**Fingertip force sensor on a display hand**

**Who and why**
- Dealers and sales engineers show our fingertip force sensor at fairs and customers' trials. Visitors want to press it themselves and see it on a hand.
- The product is a rigid, life-size right hand, palm up on a stand, with one working sensor as the tip of its index finger. No finger moves.
- 20 a year. A premium piece: looks and readings matter more than cost.

**Sensing**
- Rated 30 N anywhere on the pad, with up to 10 N of sideways drag.
- Resolves 6 mN.
- Shows roughly where the touch is and which way it drags.
- A harder press must not damage the sensor.

**Size and mass**
- Sensor: at most 22 mm wide, 33 mm long and 21 mm thick.
- Whole exhibit: travels assembled in a case of 280 x 180 x 130 mm inside.
- Stand: at most 140 x 160 mm of counter.
- Mass: at most 1.2 kg.

**Connection**
- M8 four-pole socket, IEC 61076-2-104: pin 1 is 5 V, 2 CAN high, 3 ground, 4 CAN low.
- CAN at 1 Mbit/s; at most 0.5 W.
- Someone will plug in a 24 V cord, on any pins. It must survive.

**Use**
- Indoors, 0 to 40 °C.
- Counters are borrowed: no holes in them. The exhibit must stay put under the rated press and drag.
- No screw or cable shows on the palm side of the hand.
- The sensor can be changed at the stand with one hand tool.

**Maker**
- A small instrument firm with milling, turning, printing, rigid circuit boards and rubber pressing in house, and local suppliers for castings, sheet metal, mouldings, plating, paint and cable sets.

## Design

**What a visitor's finger does to the stand**

The index finger rises 18° and splays 13° toward the thumb. A press of 30 N into the pad then gives 28.5 N down and 9 N forward. The worst touch is on the pad's nose with 10 N of forward drag. Taken at the pad's edge before rounding, that point lies 176 mm in front of the wrist block and 88 mm above the counter.

The front feet stand 95 mm in front of the block. The touch overturns with 28.5 N x 0.081 m + 19 N x 0.088 m = 4.0 N m. About 1 kg, with its centre some 60 mm behind those feet, holds 0.6 N m.

Weight alone would need nearly 7 kg. A base of the full 160 mm, with the block at its rear, still sees 3.4 N m. Even 1.2 kg placed right at its rear edge gives only 12 N x 0.15 m = 1.8 N m. So the stand must grip the counter. Screws are ruled out. Reclosable pads would hold 100 N each, but only where their other halves are stuck on the counter; set down without these, the exhibit would tip at about 7 N. So two washable tacky gel pads, 25 mm square, sit under the rear, 110 mm behind the front feet. They are 3.5 mm thick and the feet 3 mm, so they touch the counter whenever the exhibit is set down. They must hold (4.0 - 0.6) / 0.110 = 31 N together. A 4.76 mm steel plate of about 0.5 kg steadies the exhibit for light touches.

**Three prints for hand and stand**

A cast hand would need a mould and a curved core for the cable. At 20 a year I print it in PETG, with the 6 mm channel inside. It is built fingers up on its wrist plug, so bending pulls across the layers. At the root of the index finger the worst touch gives about 2.1 N m. A 19 mm round with 3.4 mm walls has a section modulus of about 560 mm³, so the stress is about 4 MPa, where printed PETG bears roughly 30 MPa across its layers.

Hand, block and base are separate, because each prints best in its own direction. The base is a ribbed shell of 120 x 140 x 36 mm, printed on its top face. The block stands on its rear face, so the walls of the wrist socket rise upright.

The wrist plug is 40 x 20 mm and 25 mm long, with one cut corner as a key. At its end the worst touch gives 6.6 N m. This tries to open the joint about the plug's lower edge, 13.5 mm below the two M4 screws, and so asks 490 N of them. With 0.4 N m beyond the drag of its locking patch, each screw pulls 0.4 / (0.2 x 0.004) = 500 N, or 1,000 N together. Eight crush ribs take up the plug's play, which limits rocking if the plastic settles. But the screws then lose pull, above all in the warmth. What is left after weeks at 40 °C has to be measured; if it nears 490 N, the block needs metal sleeves round these screws.

**How to feel 6 mN in a fingertip**

A strain-gauged beam would resolve the force. To tell press, place and both directions of drag it needs about five bridges, bonded by hand inside a 22 mm body. Capacitive cells are etched on boards, and one converter reads them all. I take those.

Soft rubber straight on the cells is the simplest pad. But the rubber also wraps round the edge of the cells' board, and a touch there, beyond the last cell, would miss them. Instead a rigid aluminium dome backs the face, sides and nose, and brings every touch to the cells. Six cells face its roof. Six more, on small upright tiles, face its skirt and read drag.

A flexible print could wrap round these facets. The house makes rigid boards, so six tiles of 4.4 x 3.4 mm stand in notches of the face board. They are soldered in an open corner and inspected before the core hides them.

**The 0.25 mm that does the measuring**

The dome rests on a ring of silicone sheet, 0.5 mm thick and squeezed by 0.05. A silicone band round the tiles, squeezed from 0.6 to 0.5 mm, centres the dome. Both are filled with barium titanate, which raises the capacitance. I estimate 600 N/mm for the whole suspension, so 30 N in the middle sinks the dome 30 / 600 = 0.05 mm. One count of the converter should be about 3.6 mN.

The dome's rim meets a land on the core after 0.25 mm. At the pad's edge the dome tilts, and I expect the rim to sink up to 0.22 mm at 30 N. An overload there soon lands on metal. In the middle it takes an estimated 450 N, since the thin ring stiffens as it is squeezed.

Dome and core are milled from 6061 and nickel-plated, so that their surfaces stay conductive. Over the dome go two caps of silicone pressed in two-part moulds: a carbon-filled one of 0.5 mm, which grounds it, and the blue skin of 0.7 mm. Both end in lips under the core's flange. The screwed back cover squeezes these from 1.0 to 0.8 mm, which holds the pad and keeps the ground contact. A groove in the cover takes the displaced rubber, which would otherwise push the dome off its spring.

**One screw between sensor and finger**

A sensor glued on could not be changed at the fair. An adapter of 17-4 PH steel is bonded into the finger instead, and its flat peg of 5.95 x 2.95 mm enters the core. The flat shape stops the sensor turning. One M2 screw from the nail side locks it.

At the shoulder the peg carries 30 N x 26.7 mm + 10 N x 12.1 mm = 0.92 N m. Its section modulus is 6.9 mm³, so the stress is 134 MPa.

Aluminium would bear that, but not a much harder press, since the stop doesn't relieve the peg. 7075-T6 yields at about 500 MPa, so on the nose it would bend at 500 MPa x 6.9 mm³ / 26.7 mm = 129 N, and in the middle of the pad before the dome reaches its stop. The steel is hardened after milling to a yield of 1,170 MPa. It bears 302 N on the nose, and 1,170 MPa x 6.9 mm³ / 13.7 mm = 589 N in the middle. On the nose the printed finger may break first, since 302 N puts about 33 MPa on it.

**Cable and a wrong cord**

Four wires in a 1.8 mm jacket run from a small plug in the sensor's heel, under the adapter's flat and through the palm to a keyed connector in the wrist. Loose coils there let the small plug come 25 mm out of the finger. The M8 socket sits in the block's rear wall, where a hexagonal recess stops it turning.

The controller board has a resettable fuse, surge and reverse diodes, and a zener diode that shuts the regulator off above 9 V. The CAN transceiver is chosen to stand 58 V. A resettable element in the bus termination throttles the current of a miswired 24 V.

Screws, inserts, feet, counter pads and connectors are bought.

**Building it from the cells outward**

1. The tiles are soldered to the face board, which goes on the core with its insulating film.
2. Band, spring, dome and caps follow. The bonds cure with the dome held 0.18 mm down, which leaves the spring's preload.
3. Controller board and cover close the sensor, and it is calibrated as a unit.
4. The lead is drawn into the hand from the wrist, the adapter is bonded in, and the sensor is plugged on and locked.
5. Hand, block, base and ballast are screwed together.

For service, a 1.3 mm hex key frees the sensor from below. It slides off and unplugs.

**Check against the brief**

- 30 N with 10 N of drag, anywhere: the finger and the peg carry it by calculation, and so does the wrist joint while its screws keep their pull. The core's socket has yet to be worked out. The sensing layers and the counter pads are to be tested. On a corner of the nose, 10 N of outward drag pulls hardest on the spring's bond.
- 6 mN: to be tested. The estimated count is 3.6 mN and the noise about 4 mN, so the margin is small.
- Place and direction of drag: to be tested.
- Overload: not met yet. By calculation the steel peg bears the 450 N at which the dome meets its stop in the middle of the pad, and 302 N on the nose. But the core's socket, which holds the peg, still has to be worked out for the same 302 N, and the model doesn't have that yet. Adapter and socket are then to be tested. If the buyer wants the printed finger to outlast such a press too, it needs a metal tube inside, since even with solid walls 302 N on the nose would put about 28 MPa on it; that question is still to be put. At the edge only 0.03 mm is left between rated sink and stop, as much as the travel can be set to. So the rim may already touch at 30 N and falsify the reading: before release, the travel or the spring's stiffness must be raised.
- Sensor size: met, 19.4 x 29.5 x 18.5 mm.
- Case: met, about 248 x 157 x 114 mm over fingertips and rear socket. The low base and the wrist set low in the block keep the raised little finger under the lid.
- Counter space: met, 120 x 140 mm.
- Mass: about 1.0 kg, an estimate to be weighed.
- M8 socket and its pins: met. CAN at 1 Mbit/s and 0.5 W: to be tested.
- 24 V on any pins: to be tested, after a check of the data sheets.
- 0 to 40 °C: to be tested. A reference cell that feels no pressure corrects for temperature.
- No holes in the counter: met. Staying put: to be tested. Pull tests on the kinds of counter found at fairs must show that the gel pads hold well over 31 N together, and they will need cleaning at each fair. Where they don't grip, the exhibit tips at about 7 N in the middle of the pad, and it could drop off the counter onto a visitor's foot. This stays open: for such counters it needs a clamp on the counter's edge, which the model doesn't have, or the buyer's leave for far more than 1.2 kg, which isn't in yet.
- No screw or cable on the hand's palm side: met. The M8 cord leaves at the block's rear.
- Sensor change with one tool: to be tested. The key frees the sensor, but its plug stands only 1.2 mm out of the socket and must come out by fingernail.
- Cost: not costed. The sensor takes much handwork, which 20 a year allow.

design.py (build123d, millimetres) builds the pieces and their assembly, and ends with product, the parts list, where each made piece names the folder of its shop programs. Its other words: bodies: what moves as one, the first standing still; joins: how the copies of a body hold; joints: a tree, each at 0 in the pose drawn; holds_by: the pair that keeps a setting, or hand, or load; stops: copies that meet at the end of a range; cables: drawn only; order: each copy with the way it comes from, and how far; show: about six seconds of the product at work; stands: false if it is held, hung or bolted down; mounted: what a wall, door or bench holds; carries: the load of its use; yearly: how many are made in a year; spec: the ratings, loads, sizes and flows of such a product; tools: tool points with their payload; tolerances: datums, sizes and fits that matter, by piece. Part 1 of 2:

FILE: design.py
"""Capacitive fingertip tactile sensor (30 N, CAN) on the index finger of a rigid display hand."""
import functools
import math
from collections import Counter, defaultdict

from build123d import *


# Stand. The front face of the wrist block is y = 0.
BASE_W, BASE_L, BASE_H = 120, 140, 36
BLOCK_W, BLOCK_H = 100, 50
BLOCK_D = 35  # the block ends flush with the base
EDGE = 0.4  # broken edges of the prints
WRIST_UP = 16.5  # middle of the wrist above the base
BEAD_H, BEAD_W, BEAD_GAP = 1.5, 1.8, 0.4  # raised bead round the wrist
BASE_WALL, BASE_TOP, RIB = 2.4, 3, 1.6  # the base is a ribbed shell
BALLAST_T, BALLAST_SUNK, BALLAST_GAP, BALLAST_R = 4.76, 2, 0.4, 2  # 3/16 inch plate
BALLAST_SCREWS, BALLAST_HOLE = (90, 50), 5  # pitch across and along
BALLAST_WINDOW, BALLAST_WINDOW_Y = (70, 30), -42  # open in front, where weight doesn't steady the hand
TABLE_PAD, TABLE_PAD_H, TABLE_PITCH, TABLE_Y = 25, 3.5, 50, 50  # thicker than the feet, so that the gel always touches the counter
FOOT_D, FOOT_H, FOOT_PITCH = 12, 3, (100, 120)
BLOCK_SCREWS = (70, 20)  # pitch across and along
PILOT_D, PILOT_H, PILOT_PLAY = 9, 2.5, 0.3  # two cones locate the block
STAND_SCREW, STAND_SCREW_L, STAND_HOLE, STAND_GRIP = 4, 16, 4.8, 10  # ISO 7380-2 M4 x 16 in coarse clearance holes
STAND_FLANGE = (9.4, 0.8)  # at 0.4 N m the flange bears on the solid print with 10 MPa
INSERT_HOLE, INSERT_KNURL, INSERT_L, BOSS_D = 5.6, 6.3, 8, 12  # heat-set insert M4: the hole is 0.7 under its knurl
PLUG_W, PLUG_H, PLUG_R, PLUG_L, PLUG_PLAY = 40, 20, 6, 25, 0.3  # wrist plug
PLUG_KEY, SHOULDER_GAP, LEAD_IN = 2.5, 0.4, 1  # one cut corner keys it
CRUSH_R, CRUSH_BITE, CRUSH_PITCH, CRUSH_START = 0.6, 0.04, 10, 2
WRIST_SCREWS = [(-13, 4), (13, 4)]  # above the plug's middle, where a press on the pad pulls
CHANNEL_D, SLACK_D = 6, 12  # cable channel, which the sensor's plug passes, and the room in the wrist for the connector and its slack
FRONT_COIL, REAR_COIL, COIL_SWELL = (17.5, 3), (12.5, 2), 3.6  # length and turns of the wires' loose coil on each side of the connector; the front one lets the plug 25 out of the finger
CONNECTOR_PITCH, CONNECTOR_SOCKET, CONNECTOR_PLUG = 1.25, (8, 4.4, 9), (6.8, 3.2, 1.5)  # wire to wire, and what shows of its plug
SOCKET_THREAD, SOCKET_L, SOCKET_AF, SOCKET_FLANGE = 8, 15, 11, 2  # M8 x 1 panel connector, 4 pins, IEC 61076-2-104
SOCKET_BODY, SOCKET_CUP, SOCKET_WALL, SOCKET_HOLE = 3, 3, 3, 8.4
SOCKET_PINS = [(-1.7, -0.5), (-1.08, 1.45), (1.08, 1.45), (1.7, -0.5)]  # pins 1, 2, 4, 3: 5 V, CAN high, CAN low, ground
CUPS_Y = BLOCK_D - SOCKET_WALL - SOCKET_FLANGE - SOCKET_BODY - SOCKET_CUP
CONNECTOR_L = CONNECTOR_SOCKET[2] + CONNECTOR_PLUG[2]
CONNECTOR_Y = CUPS_Y - REAR_COIL[0]
SLACK_L = PLUG_L - CONNECTOR_Y + CONNECTOR_L + FRONT_COIL[0]
BASE_Y = BLOCK_D - BASE_L / 2
BASE_Z = FOOT_H - BALLAST_SUNK
BALLAST_W, BALLAST_L = (size - 2 * (BASE_WALL + BALLAST_GAP) for size in (BASE_W, BASE_L))

# Hand, from the middle of the wrist: a net of rows that the skin follows smoothly.
# Each row of the palm: its edge on the thumb's side, the middle of its back
PALM = [
    ((-30, 12, 0), (0, 12, -14), (30, 12, 0)),
    ((-30, 1, 0), (0, 1, -14), (30, 1, 0)),
    ((-30, -8, 0), (4, -10, -12), (31, -7, -1)),
    ((-33, -14, 3), (4, -18, -14), (33, -15, -2)),
    ((-45, -21, 12), (3, -22, -15), (37, -21, 1)),
    ((-59, -32, 13), (2, -29, -15), (40, -32, 2)),
    ((-67, -44, 14), (0, -38, -14), (42, -44, 2)),
    ((-67, -56, 16), (-1, -50, -13), (43, -56, 3)),
    ((-60, -66, 17), (-3, -63, -13), (43, -67, 2)),
    ((-53, -73, 17), (-5, -78, -12), (43, -76, 3)),
    ((-50, -83, 10), (-6, -91, -11), (42, -85, 3)),
    ((-49, -95, 3), (-5, -104, -9), (42, -94, 6)),
    ((-51, -110, 6), (-4, -115, -6), (42, -103, 11)),
]
# Heights of the palm across each row: ball of the thumb, valley, ridge of the little finger
PALM_TOP = [
    (6.5, 12, 13, 13, 13, 13, 13, 13, 13, 13, 12, 6.5),
    (6.5, 12, 13, 13, 13, 13, 13, 13, 13, 13, 12, 6.5),
    (7, 12, 13, 13, 13, 13, 13.5, 13.5, 14, 14, 12.5, 8.5),
    (12.5, 11, 13, 14, 14.5, 16.5, 15.5, 16.5, 17, 17, 15.5, 12),
    (23, 29.5, 30.5, 28, 19, 16.5, 20, 19, 19.5, 19.5, 17.5, 14),
    (27.5, 35.5, 33, 33.5, 27.5, 17.5, 20.5, 21.5, 22.5, 22, 18.5, 12.5),
    (25.5, 34, 35, 36, 34, 23.5, 20, 22, 22.5, 22.5, 19.5, 13),
    (29.5, 34.5, 34, 35, 30.5, 18.5, 18, 21, 22.5, 22, 20, 12.5),
    (33, 32, 30.5, 31.5, 24.5, 13.5, 14.5, 18.5, 20.5, 22, 20.5, 13.5),
    (25.5, 22, 16, 13, 10, 10.5, 12, 14.5, 18, 21.5, 21.5, 15),
    (14, 16, 16.5, 15, 13, 13, 13, 13.5, 16, 20, 22, 16),
    (11, 15.5, 15.5, 15, 14, 14, 14.5, 14.5, 15.5, 18.5, 20, 16),
    (13.5, 16, 12, 11.5, 12.5, 12, 14, 15.5, 14, 15.5, 18.5, 17),
]
# Rows of the digits from root to tip: x, y, z, width, thickness
DIGITS = {
    "thumb": [(-65, -77, 21, 24, 24.5), (-70, -87, 24, 22.5, 21), (-75.5, -94.5, 28.5, 20, 19), (-80, -101, 31.5, 15, 14)],
    "index": [(-41, -121.5, 6, 19, 19.5), (-42.5, -129, 7, 18, 19), (-44.5, -137, 9, 20, 20), (-45.5, -145, 11.5, 17.5, 18.5), (-47, -153.5, 15, 15.5, 17), (-49.5, -165, 19, 15, 16)],
    "middle": [(-15, -125, 2.5, 17.5, 18), (-15.5, -137, 3, 17, 17.5), (-17, -149.5, 4.5, 20, 19.5), (-18, -161, 6.5, 16.5, 16.5), (-19.5, -172.5, 9, 14.5, 14.5), (-20, -179, 10.5, 11, 11)],
    "ring": [(8, -124, 7, 18, 18), (7.5, -133, 9.5, 16.5, 16.5), (7.5, -141.5, 13.5, 17.5, 17), (7.5, -150.5, 17.5, 16.5, 15.5), (7.5, -159, 22.5, 15.5, 14.5), (7, -165, 27.5, 10, 10)],
    "little": [(33.5, -116.5, 14, 14, 15), (33, -123.5, 20.5, 15, 16.5), (31.5, -129, 26.5, 17, 16), (30, -133, 33, 15.5, 15), (27.5, -137, 40, 13, 12.5), (27, -139, 44.5, 8, 8)],
}
WEBS = (3, 4, 1)  # how far the webs between the fingers reach past the last row
THUMB_ROW, PALM_MARGIN = 7, 0.04  # the row where the thumb's root begins; share of a row that its round edge takes
BACK_FULLNESS = (3, 2.2)  # across and down
# Dummy tips: middle, splay, rise, roll of the nail, length, diameter, and whether a fine seam runs along the pad
TIPS = [
    ((-82.5, -104, 32.5), -29, 18, 70, 40, 21.5, False),
    ((-20.5, -183.5, 14.5), -6, 18, 0, 36, 18.5, True),
    ((6, -169, 32.5), -9, 39, 0, 35, 16.5, True),
    ((27.5, -140.5, 47.5), -19, 57, 20, 26, 14.5, False),
]
SEAM_R, SEAM_SHARE = 0.25, (0.1, 0.65)  # from and to, as shares of the way from the tip's root to its end
TIP_FULLNESS = (2.1, 2.5)  # toward the root and toward the end
NAIL_SHARE, NAIL_PROUD = (0.62, 0.4, 0.06), 0.4  # nails on the backs of the tips, as shares of the tip: width, length, way from its end
# Fine creases in the skin: across the heel of the palm, two along the wrist, at the root of the index finger, and at the middle joints of the index, the ring and the little finger
CREASES = [
    [(-40, -32, 33), (-32, -26.5, 31.5), (-21.5, -25, 30), (-16, -24, 27.5), (-6, -18, 16), (6, -18, 16.5), (18, -17, 17)],
    [(-1, -2, 13), (-4.5, -7.5, 13), (-3, -12, 14), (-2, -16, 15)],
    [(11.5, -2, 13.5), (13.5, -5, 13.5), (15, -9, 14.5)],
    [(-33.5, -107.5, 14.5), (-30, -111.5, 12.5), (-27.5, -115.5, 8.5)],
    [(-49, -128.5, 14.5), (-45.5, -126.5, 15.5), (-40, -128, 16.5), (-36, -129.5, 14)],
    [(1, -136.5, 17), (7, -137, 20.5), (13, -138, 18.5)],
    [(27, -117, 20.5), (30.5, -118, 26), (37, -120, 27)],
]
CREASE_R = 0.4
CHANNEL = [(-41, -126, 6), (-36, -108, 3), (-24, -82, 0), (-7, -48, 0)]  # way of the cable through the palm
SENSOR_AT, SENSOR_SPLAY, SENSOR_RISE = (-47, -153.5, 18.5), -13, 18

# Sensor, from the middle of its root face: -y to the nose, z out of the pad, z = 0 on the core's flange.
PAD_W, PAD_L, PAD_Z, PAD_NOSE_R, PAD_HEEL_R, PAD_EDGE_R = 18, 26, 7.8, 8, 5, 4.2
RIM, RIM_Z, LEDGE_Z = 0.7, 0.8, -4.5  # back cover: its rim round the pad, and the ledge of its nail
COVER_HEEL_R, NAIL_TAPER, NAIL_END, NAIL_R = 4, 38, -29.5, 4.5
BACK_Z, BACK_R = -10.7, 4  # its rounded back
SKIN, ELECTRODE = 0.7, 0.5  # two rubber caps, bonded on the pressure plate
PLATE_WALL, PLATE_ROOF_R, PLATE_LEAD_IN = 0.8, 0.76, 0.2  # the plate is a dome that backs face, shoulder, sides and nose, and whose skirt encloses the tiles
STOP_Z, STOP_INSET, TRAVEL = 0.5, 1.4, 0.25  # a land on the core's flange is the hard stop of the plate's rim
SIDE_GAP, DIELECTRIC_SQUEEZE, DIELECTRIC_Z, DIELECTRIC_R = 0.5, 0.1, 1.1, 1.2  # a band, squeezed between tiles and skirt, centres and guides the plate
SPRING_T, SPRING_SQUEEZE = 0.5, 0.05  # the spring is a ring of silicone sheet between plate and cells, preloaded with 19 N
SPRING_INSET, SPRING_HEEL_OUT, SPRING_EYE_D = 1.6, 1, 2.8  # it lies inside the tiles' half holes, and has an eye on each stud
SPRING_WINDOW, SPRING_WINDOW_Y, SPRING_WINDOW_R = (6.8, 14.2), -12.9, 2.5
CELL_INSET, CELL_PITCH = 1.1, 6.4  # the face cells end 0.8 inside the plate's flat roof, at the heel 0.3
# Spring, band and the caps' walls give 600 N/mm, and the face cells 3.6 mN a count. Anywhere on the pad, 30 N with 10 N of drag sink the plate's rim 0.22 at most,
# shift it under 0.1, and leave the far side of the spring closed. Pressed in the middle, it meets its stop at 450 N.
RATED_FORCE, RATED_TRAVEL = 30, 0.05
LIP_T, LIP_INSET = 0.5, 2.1  # skin and electrode each end in a lip that hooks in under the core's flange
LIP_SQUEEZE, LIP_LEAD_IN = 0.2, 0.3  # the screwed cover squeezes both lips against the flange by a fifth; its recess has the skin's own outline
BULGE_DEPTH = 0.4  # a groove under the caps' walls takes the rubber that the lips give up, so that it doesn't lift the plate off its spring
BOARD_Z, BOARD_T, BOND = 3.2, 0.8, 0.1  # the face board's underside; the tiles' glue line
FILM_T = 0.1  # its gauge is picked to suit board and spring, so that a feeler finds the travel within 0.03
TILE_W, TILE_H = 4.4, 3.4
NOTCH_PLAY, RELIEF_D = 0.1, 1  # each tile bears on the floor of a notch in the face board's rim, flush with its face
JOINT_D, JOINT_PITCH = 0.6, 1.6  # two plated half holes in a notch meet the tile's lands: cell and shield
JOINT_FILLET, JOINT_CLEAR = 1, 0.5  # the lands run on under the board, where the fillets lie in the open; the core stays clear of them
SIDE_TILES_Y, NOSE_ANGLE, NOSE_OUT, NOSE_FACET = (-9.3, -15.8), 33, 4.9, 5  # the nose's facets: from the middle of its radius, and their width
FACET_CORNER, FACE_INSET = (1.7, 2.5), 0.3  # cut corners at the heel; the face board's edge inside the facets
FLANGE_T, CROWN_INSET = 1, 1.9  # core
STUDS, STUD_D, STUD_H, STUD_HOLE = [(0, -5.1), (0, -21.5)], 1.2, 1.5, 1.3  # two studs on the crown locate the face board and the spring
STUD_ROOM = (1.8, 0.7)  # over each stud, in the plate's roof
VENT_D, VENT_AT = 0.6, (2.4, -16.2)  # through the face board, into the spring's window
CHIP_POCKET, CHIP_POCKET_Y, CHIP_POCKET_DEPTH = (6.6, 13.8), -13.4, 1.6  # room for the converter
WINDOW, LINK_Y, LINK_PITCH, LINK_PIN = (4.6, 3.6), -18.4, 1.27, 0.4  # a header and a socket of 2 x 2 pins join the two boards
LINK_LAND, LINK_LANDS_APART = (2.1, 0.74), 3.7  # their solder lands, the same on both boards
LINK_HEADER, LINK_SOCKET, LINK_MATED, LINK_TAILS = (3.4, 2.54, 1.5), (3.1, 2.54, 4.4), 3, (5.2, 0.2)
SEAT_Z, PEG_BOSS_W, POST_D = -6.8, 8, 3.2  # seats of the controller board
PEG_W, PEG_H, PEG_L, PEG_Z, PEG_PLAY = 6, 3, 11.5, -4.3, 0.05
LOCK_Y, LOCK_SCREW, LOCK_SCREW_L, LOCK_HOLE, LOCK_HEAD, LOCK_BOSS_D = -9, 2, 8, 2.4, 4.5, 3.6  # ISO 10642 M2 x 8
COVER_SCREWS = [(-3.4, -21.7), (3.4, -21.7)]
COVER_SCREW, COVER_SCREW_L, COVER_HOLE = 1.6, 5, 1.8  # ISO 4762 M1.6 x 5
COVER_THREAD_L, COVER_TAP_DRILL, TAP_RUN_OUT = 4, 1.25, 0.6
COUNTERBORE_D, COUNTERBORE_DEPTH = 3.3, 2.2
FLOOR_T, SHELF_Y = 1, -19.2  # inside of the back cover
CORNER_R, BREAK = 1.3, 0.3  # milled inside corners; lead-in chamfers
CONTROLLER_GAP, WINDOW_PLAY, BREAK_THROUGH = 0.25, 0.2, 0.4  # round the board; round the peg; past the rear wall
HEEL_SOCKET, HEEL_MOUTH_Y, HEEL_PITCH = (5.4, 2.7, 1.75), -3.7, 0.8  # JST SUR, 4 poles, under the controller board
SENSOR_PLUG, SENSOR_PLUG_OUT, SENSOR_PLUG_GRIP = (4.6, 3, 1.4), 1.2, 0.04  # its plug, how far that stands out, and its friction lock
BAY_W, BAY_Z = 8, -7.2  # an open bay in the cover's heel, in which the plug is gripped
CABLE_D, WIRE_D, WIRE_LAY, JACKET_Y = 1.8, 0.4, 0.3, 6  # 4 x 32 AWG; the jacket begins inside the finger
WIRE_WAY, WIRE_WAY_R, CHANNEL_Z = (5.6, 2.2), 1, -6.6  # the lead's way under the adapter, and the mouth of the channel behind it
ADAPTER_D, ADAPTER_L, ADAPTER_FLAT = 10, 12, 2.2  # in line with the peg
GLUE_GROOVES, GLUE_GROOVE, ADAPTER_PLAY = (3.5, 7.5), (1.3, 0.3), 0.2
ADAPTER_PROUD = 0.3  # the sensor stops on the adapter's shoulder, this far from the printed finger
RUBBER = SKIN + ELECTRODE
LAYERS = RUBBER + PLATE_WALL + SIDE_GAP
FACE_Z = BOARD_Z + BOARD_T
PLATE_RIM_Z, PLATE_ROOF_Z = STOP_Z + TRAVEL, FACE_Z + SPRING_T - SPRING_SQUEEZE
PAD_Y = -RIM - PAD_L / 2
HEEL_Y = -RIM - RUBBER  # rear of the core
ROOM_W, ROOM_Y = PAD_W - 2 * LIP_INSET, -RIM - LIP_INSET  # the room in the cover, and its rear wall
PEG_BOSS_Y = ROOM_Y - CONTROLLER_GAP
PEG_WINDOW = (PEG_W + 2 * WINDOW_PLAY, PEG_H + 2 * WINDOW_PLAY)
LIP_Z = -FLANGE_T - 2 * LIP_T
RECESS_Z = LIP_Z + LIP_SQUEEZE
SHELF_Z = SEAT_Z - BOARD_T
CROWN_Z, CROWN_TOP = BOARD_Z - JOINT_FILLET - JOINT_CLEAR, BOARD_Z - FILM_T
LINK_H = BOARD_Z - SEAT_Z - LINK_SOCKET[2] + LINK_MATED
COVER_W = PAD_W + 2 * RIM
CABLE_Z = SHELF_Z - HEEL_SOCKET[2] / 2
HEEL_PINS_X = [(1.5 - k) * HEEL_PITCH for k in range(4)]  # 5 V, ground, CAN low, CAN high

SENSOR_IN_HAND = Location(SENSOR_AT) * Rot(0, 0, SENSOR_SPLAY) * Rot(-SENSOR_RISE, 0, 0)
ON_FLOOR = (Align.CENTER, Align.CENTER, Align.MIN)
HANGING = (Align.CENTER, Align.CENTER, Align.MAX)


def grid(across, along, y=0):
    return [(i * across / 2, y + j * along / 2) for i in (-1, 1) for j in (-1, 1)]


def facing_front(y, z=0):
    """A plane across the y axis that looks toward -y; its own y is up."""
    return Plane((0, y, z), x_dir=(1, 0, 0), z_dir=(0, -1, 0))


# ---------------------------------------------------------------- hand


def palm_ring(row, heights):
    """One row of the net: the points of the palm, of the back, and the two edges."""
    first, middle, last = map(Vector, row)
    top, back = [], []
    for i, height in enumerate(heights):
        u = PALM_MARGIN + (1 - 2 * PALM_MARGIN) * i / (len(heights) - 1)
        p = first * (1 - u) * (1 - 2 * u) + middle * 4 * u * (1 - u) + last * u * (2 * u - 1)
        level = first.Z + (last.Z - first.Z) * u
        full = (1 - abs(2 * u - 1) ** BACK_FULLNESS[0]) ** (1 / BACK_FULLNESS[1])
        top.append(Vector(p.X, p.Y, height))
        back.append(Vector(p.X, p.Y, level + (middle.Z - level) * full))
    return top, back, first, last


def hand_net():
    """The net of the hand: its points by name, and its four-sided meshes. Each digit grows from an opening of four meshes."""
    at, meshes, rings = {}, [], []
    columns, end = range(len(PALM_TOP[0])), len(PALM) - 1
    band = lambda a, b: [(a[k - 1], a[k], b[k], b[k - 1]) for k in range(len(a))]
    for j, (row, heights) in enumerate(zip(PALM, PALM_TOP)):
        top, back, at["edge", j, 0], at["edge", j, columns[-1]] = palm_ring(row, heights)
        for i in columns:
            at["top", j, i], at["back", j, i] = top[i], back[i]
        rings.append([*(("top", j, i) for i in columns), ("edge", j, columns[-1]), *(("back", j, i) for i in columns[::-1]), ("edge", j, 0)])
        if j in (0, end):
            for i in columns[1:-1]:
                at["edge", j, i] = (top[i] + back[i]) / 2 - Vector(0, WEBS[min((i - 1) // 3, 2)] if j else 0, 0)
            meshes += [((side, j, i), (side, j, i + 1), ("edge", j, i + 1), ("edge", j, i)) for i in columns[:-1] for side in ("top", "back")]
    for a, b in zip(rings, rings[1:]):
        meshes += band(a, b)
    roots = [[(THUMB_ROW + k, 0) for k in range(3)], *([(end, 3 * finger + k) for k in range(3)] for finger in range(4))]
    swell = 6 / (4 + math.sqrt(2))  # the skin lies this much inside a ring of eight points
    for (name, rows), (a, middle, b) in zip(DIGITS.items(), roots):
        meshes = [mesh for mesh in meshes if ("edge", *middle) not in mesh]
        ring = [("top", *a), ("top", *middle), ("top", *b), ("edge", *b), ("back", *b), ("back", *middle), ("back", *a), ("edge", *a)]
        across = at["edge", *b] - at["edge", *a]
        path = [at["edge", *a] + across / 2, *(Vector(row[:3]) for row in rows)]
        for k, (*_, width, thickness) in enumerate(rows):
            along = (path[min(k + 2, len(rows))] - path[k]).normalized()
            up = along.cross(across).normalized()
            across = up.cross(along)
            for i in range(8):
                turn = math.radians(135 - 45 * i)
                at[name, k, i] = path[k + 1] + (across * width * math.cos(turn) + up * thickness * math.sin(turn)) * swell / 2
            meshes += band(ring, ring := [(name, k, i) for i in range(8)])
        at[name] = path[-1] + along * width / 4
        meshes += [(ring[i - 1], ring[i], ring[i + 1], name) for i in (0, 2, 4, 6)]
    return at, meshes


@functools.cache
def hand_skin():
    """The smooth solid that the net gives: one bicubic patch a mesh (a Catmull-Clark surface)."""
    at, meshes = hand_net()
    valence, near = Counter(v for mesh in meshes for v in mesh), defaultdict(list)
    for mesh in meshes:
        for k in range(4):
            v, a, far, b = mesh[k:] + mesh[:k]
            point = (at[v] * valence[v] + (at[a] + at[b]) * 2 + at[far]) / (valence[v] + 5)
            for key in ((v, v), (v, a), (v, b), (v, far)):
                near[key].append(point)
    pole = lambda v, toward: sum(near[v, toward], Vector()) / len(near[v, toward])
    patches = [
        Face.make_bezier_surface([
            [pole(a, a), pole(a, b), pole(b, a), pole(b, b)],
            [pole(a, d), pole(a, c), pole(b, d), pole(b, c)],
            [pole(d, a), pole(d, b), pole(c, a), pole(c, b)],
            [pole(d, d), pole(d, c), pole(c, d), pole(c, c)],
        ])
        for a, b, c, d in meshes
    ]
    return Solid(Shell(patches))


def dummy_tip(length, diameter, seamed):
    """An oval fingertip along -y, with its nail on the underside and its seam on top."""
    points = []
    for turn in (k * math.pi / 8 for k in range(16)):
        power = 2 / TIP_FULLNESS[math.cos(turn) < 0]
        across, along = (math.copysign(abs(round(v, 9)) ** power, v) / 2 for v in (math.sin(turn), math.cos(turn)))
        points.append((across * diameter, along * length))
    with BuildPart() as oval:
        with BuildSketch():
            with BuildLine():
                Spline(*points, periodic=True)
            make_face()
            split(bisect_by=Plane.YZ)
        revolve(axis=Axis.Y)
    width, reach = diameter * NAIL_SHARE[0], length * NAIL_SHARE[1]
    with BuildPart() as nail:
        with BuildSketch(Plane.XY.offset(-diameter / 6)):
            with Locations((0, (reach - length) / 2 + length * NAIL_SHARE[2])):
                RectangleRounded(width, reach, width / 2.5)
        extrude(amount=-diameter)
        with Locations((0, -NAIL_PROUD, -NAIL_PROUD)):
            add(oval.part, mode=Mode.INTERSECT)
    with BuildPart() as tip:
        add(oval.part)
        add(nail.part)
        if seamed:
            seam = Edge.make_spline([Vector(0, y, x) for x, y in points], periodic=True).trim(*(share / 2 for share in SEAM_SHARE))
            with BuildSketch(Plane(seam @ 0, z_dir=seam % 0)):
                Circle(SEAM_R)
            sweep(path=seam, mode=Mode.SUBTRACT)
    return tip.part


def crease_line(points):
    """A line through these points, laid on the skin."""
    rough, skin, steps = Edge.make_spline([*map(Vector, points)]), hand_skin().shell(), 3 * len(points)
    return Edge.make_spline([skin.closest_points(rough @ (k / steps))[0] for k in range(steps + 1)])


def plug_outline(play=0):
    with BuildSketch() as outline:
        Rectangle(PLUG_W + 2 * play, PLUG_H + 2 * play)
        key = outline.vertices().group_by(Axis.Y)[-1].sort_by(Axis.X)[-1]
        fillet([v for v in outline.vertices() if v != key], PLUG_R + play)
        chamfer(outline.vertices().group_by(Axis.Y)[-1].sort_by(Axis.X)[-1], PLUG_KEY)
    return outline.sketch


def channel_line():
    """The cable's way in the hand, from behind the adapter to the wrist plug."""
    mouth = Plane(SENSOR_IN_HAND * Location((0, ADAPTER_L, CHANNEL_Z)))
    return Edge.make_spline([mouth.origin, *map(Vector, CHANNEL), Vector(0, PLUG_L - SLACK_L, 0)], [mouth.y_dir, Vector(0, 1, 0)])


def make_hand():
    root = Plane(SENSOR_IN_HAND * Location((0, ADAPTER_PROUD, PEG_Z), (-90, 0, 0)))  # looks into the index finger; its own y is down
    seat_flat = ADAPTER_D / 2 - ADAPTER_FLAT + ADAPTER_PLAY
    with BuildPart() as hand:
        add(hand_skin())
        split(bisect_by=facing_front(-SHOULDER_GAP))
        for middle, splay, rise, roll, *form in TIPS:
            tip = dummy_tip(*form)
            with Locations(Location(middle) * Rot(0, 0, splay) * Rot(-rise, 0, 0) * Rot(0, roll, 0)):
                add(tip)
        for line in map(crease_line, CREASES):
            with BuildSketch(Plane(line @ 0, z_dir=line % 0)):
                Circle(CREASE_R)
            sweep(path=line, mode=Mode.SUBTRACT)
        # The index finger ends square at the sensor, with a flatted seat for the adapter and the lead's way under it
        with Locations(root):
            Cylinder(PAD_W * 0.8, PAD_L, align=HANGING, mode=Mode.SUBTRACT)
        with BuildSketch(root):
            Circle(ADAPTER_D / 2 + ADAPTER_PLAY)
            split(bisect_by=Plane.XZ.offset(-seat_flat))
            with Locations((0, seat_flat)):
                RectangleRounded(WIRE_WAY[0], 2 * WIRE_WAY[1], WIRE_WAY_R)
        extrude(amount=ADAPTER_L - ADAPTER_PROUD + ADAPTER_PLAY, mode=Mode.SUBTRACT)
        with Locations(root):
            Cone(ADAPTER_D / 2 + ADAPTER_PLAY + EDGE, ADAPTER_D / 2, ADAPTER_PLAY + EDGE, align=ON_FLOOR, mode=Mode.SUBTRACT)
        # Wrist plug with two inserts
        outline = plug_outline()
        with BuildSketch(facing_front(PLUG_L)):
            add(outline)
        extrude(amount=PLUG_L + SHOULDER_GAP)
        chamfer(hand.faces().sort_by(Axis.Y)[-1].edges(), LEAD_IN / 2)
        with Locations(facing_front(PLUG_L)):
            with Locations(*WRIST_SCREWS):
                Cylinder(INSERT_HOLE / 2, INSERT_L + 1, align=ON_FLOOR, mode=Mode.SUBTRACT)
            Cylinder(SLACK_D / 2, SLACK_L, align=ON_FLOOR, mode=Mode.SUBTRACT)
        # Cable channel, with a funnel into the connector's room
        way = channel_line()
        with BuildSketch(Plane(way @ 0, z_dir=way % 0)):
            Circle(CHANNEL_D / 2)
        sweep(path=way, mode=Mode.SUBTRACT)
        with Locations(facing_front(PLUG_L - SLACK_L)):
            Cone(SLACK_D / 2, 0, SLACK_D * 0.6, align=ON_FLOOR, mode=Mode.SUBTRACT)
    return hand.part


# ---------------------------------------------------------------- stand


def wrist_outline(grown):
    """The wrist's section at the block, grown all round."""
    rim = Wire.combine(section(hand_skin(), Plane.XZ).edges())[0]
    spots = [(rim @ (k / 36), (rim % (k / 36)).cross(Vector(0, 1, 0))) for k in range(36)]
    points = [p + out * math.copysign(grown, out.dot(p)) for p, out in spots]
    with BuildSketch() as outline:
        with BuildLine():
            Spline(*((p.X, p.Z) for p in points), periodic=True)
        make_face()
    return outline.sketch


def make_wrist_block():
    bead, wrist = wrist_outline(BEAD_GAP + BEAD_W), wrist_outline(BEAD_GAP)
    socket = plug_outline(PLUG_PLAY)
    with BuildPart() as block:
        Box(BLOCK_W, BLOCK_D, BLOCK_H, align=(Align.CENTER, Align.MIN, Align.MIN))
        chamfer(block.edges(), EDGE)
        # Socket for the plug, with three crush ribs above, three below and one at each side
        with BuildSketch(facing_front(PLUG_L, WRIST_UP)):
            add(socket)
        extrude(amount=PLUG_L, mode=Mode.SUBTRACT)
        chamfer(block.faces().sort_by(Axis.Y)[0].inner_wires()[0].edges(), LEAD_IN)
        with BuildSketch(facing_front(PLUG_L, WRIST_UP)):
            with GridLocations(CRUSH_PITCH, PLUG_H + 2 * (CRUSH_R - CRUSH_BITE), 3, 2):
                Circle(CRUSH_R)
            with GridLocations(PLUG_W + 2 * (CRUSH_R - CRUSH_BITE), 0, 2, 1):
                Circle(CRUSH_R)
        extrude(amount=PLUG_L - CRUSH_START)
        # Bead round the wrist
        with BuildSketch(facing_front(0, WRIST_UP)):
            add(bead)
            add(wrist, mode=Mode.SUBTRACT)
        extrude(amount=BEAD_H)
        # Rear wall: wrist screws, and a hexagon that holds the M8 socket against turning
        with Locations(facing_front(BLOCK_D, WRIST_UP)):
            with Locations(*WRIST_SCREWS):
                Cylinder(STAND_HOLE / 2, STAND_GRIP, align=ON_FLOOR, mode=Mode.SUBTRACT)
            Cylinder(SOCKET_HOLE / 2, SOCKET_WALL, align=ON_FLOOR, mode=Mode.SUBTRACT)
        with BuildSketch(facing_front(BLOCK_D - SOCKET_WALL, WRIST_UP)):
            RegularPolygon(SOCKET_AF / 2 + PLUG_PLAY, 6, major_radius=False)
        extrude(amount=STAND_GRIP - SOCKET_WALL, mode=Mode.SUBTRACT)
        # Underside: inserts and pilots
        with Locations(*grid(*BLOCK_SCREWS, BLOCK_D / 2)):
            Cylinder(INSERT_HOLE / 2, INSERT_L + 1, align=ON_FLOOR, mode=Mode.SUBTRACT)
        with Locations((0, BLOCK_D / 2)), GridLocations(BLOCK_SCREWS[0], 0, 2, 1):
            Cone(PILOT_D / 2 - PILOT_H, PILOT_D / 2, PILOT_H, align=HANGING)
    return block.part


def make_base():
    """Stands on z = 0, about its own middle."""
    seat = BALLAST_SUNK + BALLAST_T
    block_y = (BASE_L - BLOCK_D) / 2
    with BuildPart() as base:
        Box(BASE_W, BASE_L, BASE_H, align=ON_FLOOR)
        chamfer(base.edges().group_by(Axis.Z)[-1] + base.edges().filter_by(Axis.Z), EDGE)
        Box(BASE_W - 2 * BASE_WALL, BASE_L - 2 * BASE_WALL, BASE_H - BASE_TOP, align=ON_FLOOR, mode=Mode.SUBTRACT)
        # Ribs and bosses, on which the ballast seats
        with BuildSketch(Plane.XY.offset(seat)):
            with GridLocations(0, BALLAST_SCREWS[1], 1, 2):
                Rectangle(BASE_W - BASE_WALL, RIB)
            Rectangle(RIB, BASE_L - BASE_WALL)
            with Locations(*grid(*BALLAST_SCREWS)):
                Circle(BOSS_D / 2)
        extrude(amount=BASE_H - BASE_TOP - seat)
        with Locations(Plane.XY.offset(seat)), Locations(*grid(*BALLAST_SCREWS)):
            Cylinder(INSERT_HOLE / 2, STAND_SCREW_L - 2, align=ON_FLOOR, mode=Mode.SUBTRACT)
        # Two pads under the block, each with two screw holes and a pilot's seat
        with Locations((0, block_y, BASE_H - STAND_GRIP)), GridLocations(BLOCK_SCREWS[0], 0, 2, 1):
            Box(BOSS_D + 2, BLOCK_D - BASE_WALL, STAND_GRIP - BASE_TOP, align=ON_FLOOR)
        with Locations((0, block_y, BASE_H)):
            with Locations(*grid(*BLOCK_SCREWS)):
                Cylinder(STAND_HOLE / 2, STAND_GRIP, align=HANGING, mode=Mode.SUBTRACT)
            with GridLocations(BLOCK_SCREWS[0], 0, 2, 1):
                Cone(PILOT_D / 2 - PILOT_H - 2 * PILOT_PLAY, PILOT_D / 2 + PILOT_PLAY, PILOT_H + 3 * PILOT_PLAY, align=HANGING, mode=Mode.SUBTRACT)
    return base.part


def make_ballast():
    with BuildPart() as plate:
        with BuildSketch():
            RectangleRounded(BALLAST_W, BALLAST_L, BALLAST_R)
            with Locations(*grid(*BALLAST_SCREWS)):
                Circle(BALLAST_HOLE / 2, mode=Mode.SUBTRACT)
            with Locations((0, BALLAST_WINDOW_Y)):
                RectangleRounded(*BALLAST_WINDOW, 2 * BALLAST_R, mode=Mode.SUBTRACT)
        extrude(amount=BALLAST_T)
    return plate.part


# ---------------------------------------------------------------- sensor


def round_nosed(width, heel_y, nose_y, heel_r, nose_r):
    """A plan along -y with one radius at the heel and another at the nose."""
    with BuildSketch() as plan:
        with Locations((0, heel_y)):
            Rectangle(width, heel_y - nose_y, align=(Align.CENTER, Align.MAX))
        fillet(plan.vertices().group_by(Axis.Y)[-1], heel_r)
        fillet(plan.vertices().group_by(Axis.Y)[0], nose_r)
    return plan.sketch


def pad_plan(inset=0.0):
    return round_nosed(PAD_W - 2 * inset, -RIM - inset, -RIM - PAD_L + inset, PAD_HEEL_R - inset, PAD_NOSE_R - inset)


def nose_facet(hand=1):
    """The middle of a facet of the nose, the way along it toward the side, and the way out of it."""
    turn = math.radians(NOSE_ANGLE)
    along, out = Vector(hand * math.cos(turn), math.sin(turn)), Vector(hand * math.sin(turn), -math.cos(turn))
    return Vector(hand * (PAD_W / 2 - PAD_NOSE_R), -RIM - PAD_L + PAD_NOSE_R) + out * NOSE_OUT, along, out


def facet_plan(inset=0.0, heel_out=0.0):
    """The facets on which the cells lie: two sides, and two at the nose. The heel has none, and may run out further."""
    side, heel = PAD_W / 2 - LAYERS, -RIM - LAYERS + heel_out
    middle, along, _ = nose_facet()
    half = [*(tuple(middle + along * end * NOSE_FACET / 2)[:2] for end in (-1, 1)),
            (side, SIDE_TILES_Y[1] - NOSE_FACET / 2), (side, heel - FACET_CORNER[1]), (side - FACET_CORNER[0], heel)]
    with BuildSketch() as plan:
        Polygon(*half, *((-x, y) for x, y in half[::-1]), align=None)
        if inset:
            offset(amount=-inset, kind=Kind.INTERSECTION)
    return plan.sketch


def band_plan(grown=0.0):
    """The facets with round corners: the inside of the dielectric or, grown, of the plate's skirt."""
    facets = facet_plan(-grown)
    with BuildSketch() as plan:
        add(facets)
        fillet(plan.vertices(), DIELECTRIC_R + grown)
    return plan.sketch


def tile_spots():
    """In plan, the middle of each tile's outer face; its own y points outward."""
    spots = []
    for hand in (-1, 1):
        spots += [Location((hand * (PAD_W / 2 - LAYERS), y), -90 * hand) for y in SIDE_TILES_Y]
        spots.append(Location(nose_facet(hand)[0], 180 + NOSE_ANGLE * hand))
    return spots


def tile_places():
    """Each tile hangs from the face board, against a facet of the core, with its cell outward and its solder lands up."""
    return [spot * Plane((0, -BOARD_T, FACE_Z - TILE_H / 2), x_dir=(-1, 0, 0), z_dir=(0, 1, 0)).location for spot in tile_spots()]


def pad_form(inset, bottom):
    """The pad's shape, one or more layers further in."""
    plan = pad_plan(inset)
    with BuildPart() as form:
        with BuildSketch(Plane.XY.offset(bottom)):
            add(plan)
        extrude(amount=PAD_Z - inset - bottom)
        fillet(form.edges().group_by(Axis.Z)[-1], PAD_EDGE_R - inset)
    return form.part


def lipped(inset, bottom):
    """The room inside a layer of the pad, and the mouth that its lip leaves."""
    room, mouth = pad_form(inset, bottom + LIP_T), pad_plan(LIP_INSET)
    with BuildPart() as form:
        with BuildSketch(Plane.XY.offset(bottom)):
            add(mouth)
        extrude(amount=LIP_T)
        add(room)
    return form.part


def cap(outside, inside):
    with BuildPart() as layer:
        add(outside)
        add(inside, mode=Mode.SUBTRACT)
    return layer.part


def skin_forms():
    return pad_form(0, LIP_Z), lipped(SKIN, LIP_Z)


def electrode_forms():
    return pad_form(SKIN, LIP_Z + LIP_T), lipped(RUBBER, LIP_Z + LIP_T)


def dielectric_forms():
    """As moulded, before the skirt squeezes it; with a lead-in for the skirt."""
    outer, inner = band_plan(SIDE_GAP + DIELECTRIC_SQUEEZE), band_plan()
    with BuildPart() as outside:
        with BuildSketch(Plane.XY.offset(DIELECTRIC_Z)):
            add(outer)
        extrude(amount=FACE_Z - DIELECTRIC_Z)
        chamfer(outside.edges().group_by(Axis.Z)[-1], BREAK)
    with BuildPart() as inside:
        with BuildSketch(Plane.XY.offset(DIELECTRIC_Z)):
            add(inner)
        extrude(amount=FACE_Z - DIELECTRIC_Z)
    return outside.part, inside.part


def make_skin():
    return cap(*skin_forms())


def make_ground_electrode():
    """It grounds the plate: it is bonded on the edge of the core's flange, and its lip is clamped under it."""
    return cap(*electrode_forms())


def make_dielectric():
    """A band round the tiles, flush with their top edges. It bears on the six tiles and on the core's heel, and is free between them."""
    return cap(*dielectric_forms())


def make_face_spring():
    """A ring, wider at both ends, where it steadies the plate against tilting."""
    plan = facet_plan(SPRING_INSET, SPRING_HEEL_OUT)
    with BuildPart() as spring:
        with BuildSketch():
            add(plan)
            with Locations((0, SPRING_WINDOW_Y)):
                RectangleRounded(*SPRING_WINDOW, SPRING_WINDOW_R, mode=Mode.SUBTRACT)
            with Locations(*STUDS):
                Circle(SPRING_EYE_D / 2)
                Circle(STUD_HOLE / 2, mode=Mode.SUBTRACT)
        extrude(amount=SPRING_T)
    return spring.part


def make_pressure_plate():
    """A rigid dome that takes every touch. Its roof is the counter-electrode of the face cells, its skirt that of the tiles, and its rim meets the stop."""
    dome, room = pad_form(RUBBER, PLATE_RIM_Z), band_plan(SIDE_GAP)
    with BuildPart() as plate:
        add(dome)
        with BuildSketch(Plane.XY.offset(PLATE_RIM_Z)):
            add(room)
        extrude(amount=PLATE_ROOF_Z - PLATE_RIM_Z, mode=Mode.SUBTRACT)
        fillet(plate.faces().filter_by(Plane.XY).sort_by(Axis.Z)[1].edges(), PLATE_ROOF_R)
        chamfer(plate.faces().sort_by(Axis.Z)[0].inner_wires()[0].edges(), PLATE_LEAD_IN)
        with Locations(Plane.XY.offset(PLATE_ROOF_Z)), Locations(*STUDS):
            Cylinder(STUD_ROOM[0] / 2, STUD_ROOM[1], align=ON_FLOOR, mode=Mode.SUBTRACT)
    return plate.part


def face_plan():
    """The face board without its plated half holes: a notch for each tile, relieved in both corners."""
    facets, notch_w, relief = facet_plan(FACE_INSET), TILE_W + 2 * NOTCH_PLAY, RELIEF_D / 3
    with BuildSketch() as plan:
        add(facets)
        with Locations(*tile_spots()):
            Rectangle(notch_w, 2 * BOARD_T, mode=Mode.SUBTRACT)
            with Locations((0, relief - BOARD_T)), GridLocations(notch_w - 2 * relief, 0, 2, 1):
                Circle(RELIEF_D / 2, mode=Mode.SUBTRACT)
    return plan.sketch


def joint_spots(spot):
    """The half holes in one tile's notch: its cell, then its shield."""
    return [tuple((spot * Location((side * JOINT_PITCH / 2, -BOARD_T))).position)[:2] for side in (1, -1)]


def make_face_board():
    plan = face_plan()
    with BuildPart() as board:
        with BuildSketch():
            add(plan)
            with Locations(*(joint for spot in tile_spots() for joint in joint_spots(spot))):
                Circle(JOINT_D / 2, mode=Mode.SUBTRACT)
            with Locations(*STUDS):
                Circle(STUD_HOLE / 2, mode=Mode.SUBTRACT)
            with Locations(VENT_AT):
                Circle(VENT_D / 2, mode=Mode.SUBTRACT)
        extrude(amount=BOARD_T)
    return board.part


def make_cell_tile():
    with BuildPart() as tile:
        Box(TILE_W, TILE_H, BOARD_T, align=ON_FLOOR)
    return tile.part


def chip_pocket_plan():
    with BuildSketch() as plan:
        with Locations((0, CHIP_POCKET_Y)):
            RectangleRounded(*CHIP_POCKET, CORNER_R)
    return plan.sketch


def bed_plan():
    """The core's facets, on which the tiles are glued; at the heel they run out to the dielectric."""
    return facet_plan(BOARD_T + BOND, BOARD_T + BOND)


def crown_plan():
    """Set back from the tiles' solder; at the heel it runs out to the dielectric."""
    return facet_plan(CROWN_INSET, CROWN_INSET)


def make_insulating_film():
    """A horseshoe under the face board's tracks, which the rear stud locates."""
    crown, pocket = crown_plan(), chip_pocket_plan()
    with BuildPart() as film:
        with BuildSketch():
            add(crown)
            add(pocket, mode=Mode.SUBTRACT)
            with Locations(STUDS[0]):
                Circle(STUD_HOLE / 2, mode=Mode.SUBTRACT)
            with Locations(STUDS[1]):
                Rectangle(2 * STUD_HOLE, 3 * STUD_HOLE, mode=Mode.SUBTRACT)
        extrude(amount=FILM_T)
    return film.part


def peg_boss_plan():
    return round_nosed(PEG_BOSS_W, PEG_BOSS_Y, -PEG_L, BREAK, BREAK)


def window_plan():
    with BuildSketch() as plan:
        with Locations((0, LINK_Y)):
            RectangleRounded(*WINDOW, CORNER_R)
    return plan.sketch


def make_core():
    flange, stop, facets, crown = pad_plan(RUBBER), pad_plan(STOP_INSET), bed_plan(), crown_plan()
    pocket, window, boss = chip_pocket_plan(), window_plan(), peg_boss_plan()
    with BuildPart() as core:
        extrude(flange, -FLANGE_T)
        extrude(stop, STOP_Z)
        extrude(facets, CROWN_Z)
        extrude(crown, CROWN_TOP)
        with Locations(Plane.XY.offset(CROWN_TOP)), Locations(*STUDS):
            Cylinder(STUD_D / 2, STUD_H, align=ON_FLOOR)
        chamfer(core.edges().group_by(Axis.Z)[-1], BREAK)
        with BuildSketch(Plane.XY.offset(CROWN_TOP)):
            add(pocket)
        extrude(amount=-CHIP_POCKET_DEPTH, mode=Mode.SUBTRACT)
        # The window passes the link between the boards, and vents the cells' room
        with BuildSketch(Plane.XY.offset(-FLANGE_T)):
            add(window)
        extrude(amount=FLANGE_T + CROWN_TOP, mode=Mode.SUBTRACT)
        # The peg's boss and two posts carry the controller board
        with BuildSketch(Plane.XY.offset(SEAT_Z)):
            add(boss)
            with Locations(*COVER_SCREWS):
                Circle(POST_D / 2)
        extrude(amount=-FLANGE_T - SEAT_Z)
        # The peg's socket runs right through its boss, with a lead-in
        with BuildSketch(facing_front(PEG_BOSS_Y, PEG_Z)):
            SlotOverall(PEG_W, PEG_H)
        extrude(amount=PEG_L + PEG_BOSS_Y, mode=Mode.SUBTRACT)
        chamfer(core.faces().filter_by_position(Axis.Y, PEG_BOSS_Y - BOND, PEG_BOSS_Y + BOND).sort_by(SortBy.AREA)[-1].inner_wires()[0].edges(), BREAK)
        with Locations(Plane.XY.offset(SEAT_Z)):
            with Locations(*COVER_SCREWS):
                Cylinder(COVER_SCREW / 2, COVER_THREAD_L, align=ON_FLOOR, mode=Mode.SUBTRACT)
                Cylinder(COVER_TAP_DRILL / 2, COVER_THREAD_L + TAP_RUN_OUT, align=ON_FLOOR, mode=Mode.SUBTRACT)
            with Locations((0, LOCK_Y)):
                Cylinder(LOCK_HOLE / 2, -SEAT_Z - FLANGE_T, align=ON_FLOOR, mode=Mode.SUBTRACT)
    return core.part


def make_controller_board():
    plan = pad_plan(LIP_INSET + CONTROLLER_GAP)
    with BuildPart() as board:
        with BuildSketch():
            add(plan)
            with Locations(*COVER_SCREWS):
                Circle(COVER_HOLE / 2, mode=Mode.SUBTRACT)
            with Locations((0, LOCK_Y)):
                Circle(LOCK_HOLE / 2, mode=Mode.SUBTRACT)
        extrude(amount=BOARD_T)
    return board.part


def cover_plan():
    return round_nosed(COVER_W, 0, -PAD_L - 2 * RIM, COVER_HEEL_R, PAD_NOSE_R + RIM)


def nail_plan(heel_r=0):
    """The cover's lower part, which tapers on past the nose to a square end, like a fingernail."""
    taper, shoulder_r = math.radians(NAIL_TAPER), PAD_NOSE_R + RIM
    shoulder = -PAD_L - 2 * RIM + shoulder_r * (1 - math.tan(taper / 2))
    half = COVER_W / 2
    end = half - (shoulder - NAIL_END) * math.tan(taper)
    with BuildSketch() as plan:
        Polygon((-end, NAIL_END), (end, NAIL_END), (half, shoulder), (half, 0), (-half, 0), (-half, shoulder), align=None)
        fillet(plan.vertices().group_by(Axis.Y)[1], shoulder_r)
        fillet(plan.vertices().group_by(Axis.Y)[0], NAIL_R)
        if heel_r:
            fillet(plan.vertices().group_by(Axis.Y)[-1], heel_r)
    return plan.sketch


def floor_plan():
    return round_nosed(ROOM_W, ROOM_Y, SHELF_Y, PAD_HEEL_R - LIP_INSET, CORNER_R)


def bulge_plan():
    """The groove under the caps' walls. It ends on each side of the heel, where the peg's window lies below."""
    line = Wire(pad_plan(RUBBER / 2).edges().sort_by(Axis.Y)[:-1])
    with BuildSketch() as plan:
        SlotArc(line, RUBBER)
    return plan.sketch


def bay_plan():
    """Seen from the rear; it runs out through the cover's back."""
    with BuildSketch(facing_front(0, BAY_Z)) as plan:
        RectangleRounded(BAY_W, BAY_Z - BACK_Z + CORNER_R + BREAK_THROUGH, CORNER_R, align=(Align.CENTER, Align.MAX))
    return plan.sketch


def make_back_cover():
    nail, outline, band = nail_plan(), nail_plan(COVER_HEEL_R), cover_plan()
    recess, bulge, room, floor, bay = pad_plan(), bulge_plan(), pad_plan(LIP_INSET), floor_plan(), bay_plan()
    with BuildPart() as cover:
        with BuildSketch(Plane.XY.offset(BACK_Z)):
            add(nail)
        extrude(amount=LEDGE_Z - BACK_Z)
        fillet(cover.edges().group_by(Axis.Z)[0].sort_by(Axis.Y)[:-1], BACK_R)
        extrude(outline, BACK_Z, mode=Mode.INTERSECT)
        with BuildSketch(Plane.XY.offset(LEDGE_Z)):
            add(band)
        extrude(amount=RIM_Z - LEDGE_Z)
        # The floor of the recess clamps the pad's lips under the core's flange, and is grooved outside it
        with BuildSketch(Plane.XY.offset(RECESS_Z)):
            add(recess)
        extrude(amount=RIM_Z - RECESS_Z, mode=Mode.SUBTRACT)
        chamfer(cover.faces().sort_by(Axis.Z)[-1].inner_wires()[0].edges(), LIP_LEAD_IN)
        with BuildSketch(Plane.XY.offset(RECESS_Z)):
            add(bulge)
        extrude(amount=-BULGE_DEPTH, mode=Mode.SUBTRACT)
        # Room for the controller board, which lies on a shelf and a boss
        with BuildSketch(Plane.XY.offset(SHELF_Z)):
            add(room)
        extrude(amount=RECESS_Z - SHELF_Z, mode=Mode.SUBTRACT)
        with BuildSketch(Plane.XY.offset(SHELF_Z)):
            add(floor)
            with Locations((0, LOCK_Y)):
                Circle(LOCK_BOSS_D / 2, mode=Mode.SUBTRACT)
        extrude(amount=BACK_Z + FLOOR_T - SHELF_Z, mode=Mode.SUBTRACT)
        with Locations(Plane((0, 0, BACK_Z), x_dir=(-1, 0, 0), z_dir=(0, 0, -1))):
            with Locations(*COVER_SCREWS):
                CounterBoreHole(COVER_HOLE / 2, COUNTERBORE_D / 2, COUNTERBORE_DEPTH, SHELF_Z - BACK_Z)
            with Locations((0, LOCK_Y)):
                CounterSinkHole(LOCK_HOLE / 2, LOCK_HEAD / 2, SHELF_Z - BACK_Z, 90)
        # Ways through the rear wall for the peg, with a lead-in, and for the plug
        with BuildSketch(facing_front(0, PEG_Z)):
            SlotOverall(*PEG_WINDOW)
        extrude(amount=BREAK_THROUGH - ROOM_Y, mode=Mode.SUBTRACT)
        chamfer(cover.faces().sort_by(Axis.Y)[-1].inner_wires()[0].edges(), BREAK)
        extrude(bay, -HEEL_MOUTH_Y, mode=Mode.SUBTRACT)
    return cover.part

def make_adapter():
    """Along y, with its shoulder at y = 0: the shank is glued into the finger, the peg enters the core. The lead runs under its flat."""
    with BuildPart() as adapter:
        with BuildSketch():
            Rectangle(ADAPTER_D / 2, ADAPTER_L, align=Align.MIN)
            with Locations(*((ADAPTER_D / 2, y) for y in GLUE_GROOVES)):
                Rectangle(GLUE_GROOVE[1], GLUE_GROOVE[0], align=(Align.MAX, Align.MIN), mode=Mode.SUBTRACT)
        revolve(axis=Axis.Y)
        chamfer(adapter.edges().group_by(Axis.Y)[-1], BREAK)
        split(bisect_by=Plane.XY.offset(ADAPTER_FLAT - ADAPTER_D / 2))
        with BuildSketch(facing_front(0)):
            SlotOverall(PEG_W - PEG_PLAY, PEG_H - PEG_PLAY)
        extrude(amount=PEG_L)
        chamfer(adapter.edges().group_by(Axis.Y)[0], BREAK)
        with Locations((0, LOCK_Y)):
            Hole(LOCK_SCREW / 2)
    return adapter.part


# ---------------------------------------------------------------- bought parts


def hex_key(across, top, depth):
    """The key's socket in a screw's head."""
    with BuildPart() as key:
        with BuildSketch(Plane.XY.offset(top)):
            RegularPolygon(across / 2, 6, major_radius=False)
        extrude(amount=-depth)
    return key.part


def make_stand_screw():
    key, (flange_d, flange_t) = hex_key(2.5, 2.2, 1.5), STAND_FLANGE
    with BuildPart() as screw:  # ISO 7380-2 M4
        with BuildSketch(Plane.XZ):
            with BuildLine():
                Polyline((1.5, 2.2), (0, 2.2), (0, -STAND_SCREW_L), (STAND_SCREW / 2, -STAND_SCREW_L), (STAND_SCREW / 2, 0), (flange_d / 2, 0), (flange_d / 2, flange_t), (3.5, flange_t))
                RadiusArc((3.5, flange_t), (1.5, 2.2), -4.6)
            make_face()
        revolve(axis=Axis.Z)
        add(key, mode=Mode.SUBTRACT)
    return screw.part


def make_cover_screw():
    key = hex_key(1.5, 1.6, 0.9)
    with BuildPart() as screw:  # ISO 4762 M1.6
        Cylinder(1.5, 1.6, align=ON_FLOOR)
        Cylinder(COVER_SCREW / 2, COVER_SCREW_L, align=HANGING)
        add(key, mode=Mode.SUBTRACT)
    return screw.part


def make_lock_screw():
    key = hex_key(1.3, 0, 0.9)
    with BuildPart() as screw:  # ISO 10642 M2
        Cone(LOCK_SCREW / 2, LOCK_HEAD / 2, (LOCK_HEAD - LOCK_SCREW) / 2, align=HANGING)
        Cylinder(LOCK_SCREW / 2, LOCK_SCREW_L, align=HANGING)
        add(key, mode=Mode.SUBTRACT)
    return screw.part


def make_insert():
    """Drawn at the size of its hole: the crests of its knurl, which are melted into the print, are left off"""
    with BuildPart() as insert:
        Cylinder(INSERT_HOLE / 2, INSERT_L, align=HANGING)
        Hole(STAND_SCREW / 2)
    return insert.part


def make_foot():
    with BuildPart() as foot:
        Cone(FOOT_D / 2 - 1, FOOT_D / 2, FOOT_H, align=HANGING)
    return foot.part


def make_table_pad():
    """Its adhesive back sticks under the ballast, its tacky face on the counter."""
    with BuildPart() as pad:
        Box(TABLE_PAD, TABLE_PAD, TABLE_PAD_H, align=HANGING)
    return pad.part


def make_rear_socket():
    """Its flange bears at z = 0, the thread points to +z, the solder cups to -z."""
    with BuildPart() as socket:
        with BuildSketch():
            RegularPolygon(SOCKET_AF / 2, 6, major_radius=False)
        extrude(amount=-SOCKET_FLANGE)
        Cylinder(SOCKET_THREAD / 2, SOCKET_L, align=ON_FLOOR)
        Cylinder(3.5, SOCKET_FLANGE + SOCKET_BODY, align=HANGING)
        with Locations((0, 0, SOCKET_L)):
            Hole(2.9, 7)
        with Locations((0, 0, SOCKET_L - 1)), Locations(*SOCKET_PINS):
            Cylinder(0.5, SOCKET_L - 1 + SOCKET_FLANGE + SOCKET_BODY + SOCKET_CUP, align=HANGING)
    return socket.part


def make_heel_socket():
    """It hangs under z = 0, with its mouth at y = 0."""
    with BuildPart() as socket:
        with Locations((0, 0, -HEEL_SOCKET[2] / 2)):
            Box(*HEEL_SOCKET, align=(Align.CENTER, Align.MAX, Align.CENTER))
            with Locations((0, SENSOR_PLUG_OUT)):
                Box(*(size - SENSOR_PLUG_GRIP for size in SENSOR_PLUG), align=(Align.CENTER, Align.MAX, Align.CENTER), mode=Mode.SUBTRACT)
    return socket.part


def make_sensor_plug():
    """Its wires leave at y = 0."""
    with BuildPart() as plug:
        Box(*SENSOR_PLUG, align=(Align.CENTER, Align.MAX, Align.CENTER))
    return plug.part


def make_link_header():
    """Its tails are soldered under z = 0."""
    with BuildPart() as header:
        Box(*LINK_HEADER, align=HANGING)
        with GridLocations(0, LINK_PITCH, 1, 2):
            Box(LINK_TAILS[0], LINK_PIN, LINK_TAILS[1], align=HANGING)
        with GridLocations(LINK_PITCH, LINK_PITCH, 2, 2):
            Box(LINK_PIN, LINK_PIN, LINK_H, align=HANGING)
    return header.part


def make_link_socket():
    """Its tails are soldered on z = 0."""
    with BuildPart() as socket:
        Box(*LINK_SOCKET, align=ON_FLOOR)
        with GridLocations(0, LINK_PITCH, 1, 2):
            Box(LINK_TAILS[0], LINK_PIN, LINK_TAILS[1], align=ON_FLOOR)
        with Locations((0, 0, LINK_SOCKET[2])), GridLocations(LINK_PITCH, LINK_PITCH, 2, 2):
            Box(LINK_PIN, LINK_PIN, LINK_MATED + 1, align=HANGING, mode=Mode.SUBTRACT)
    return socket.part


def make_connector():
    """Socket and plug as mated; the socket's wires leave at z = 0."""
    with BuildPart() as connector:
        Box(*CONNECTOR_SOCKET, align=HANGING)
        with Locations((0, 0, -CONNECTOR_SOCKET[2])):
            Box(*CONNECTOR_PLUG, align=HANGING)
    return connector.part


def make_socket_nut():
    with BuildPart() as nut:  # thin nut M8 x 1
        with BuildSketch():
            RegularPolygon(6.5, 6, major_radius=False)
            Circle(SOCKET_THREAD / 2, mode=Mode.SUBTRACT)
        extrude(amount=4)
    return nut.part


# ---------------------------------------------------------------- assembly

BLOCK = Location((0, 0, BASE_Z + BASE_H))
HAND = BLOCK * Location((0, 0, WRIST_UP))
SENSOR = HAND * SENSOR_IN_HAND
SOCKET = HAND * Location((0, BLOCK_D - SOCKET_WALL, 0), (-90, 0, 0))
DOWN, REARWARD = Rot(180, 0, 0), Rot(-90, 0, 0)
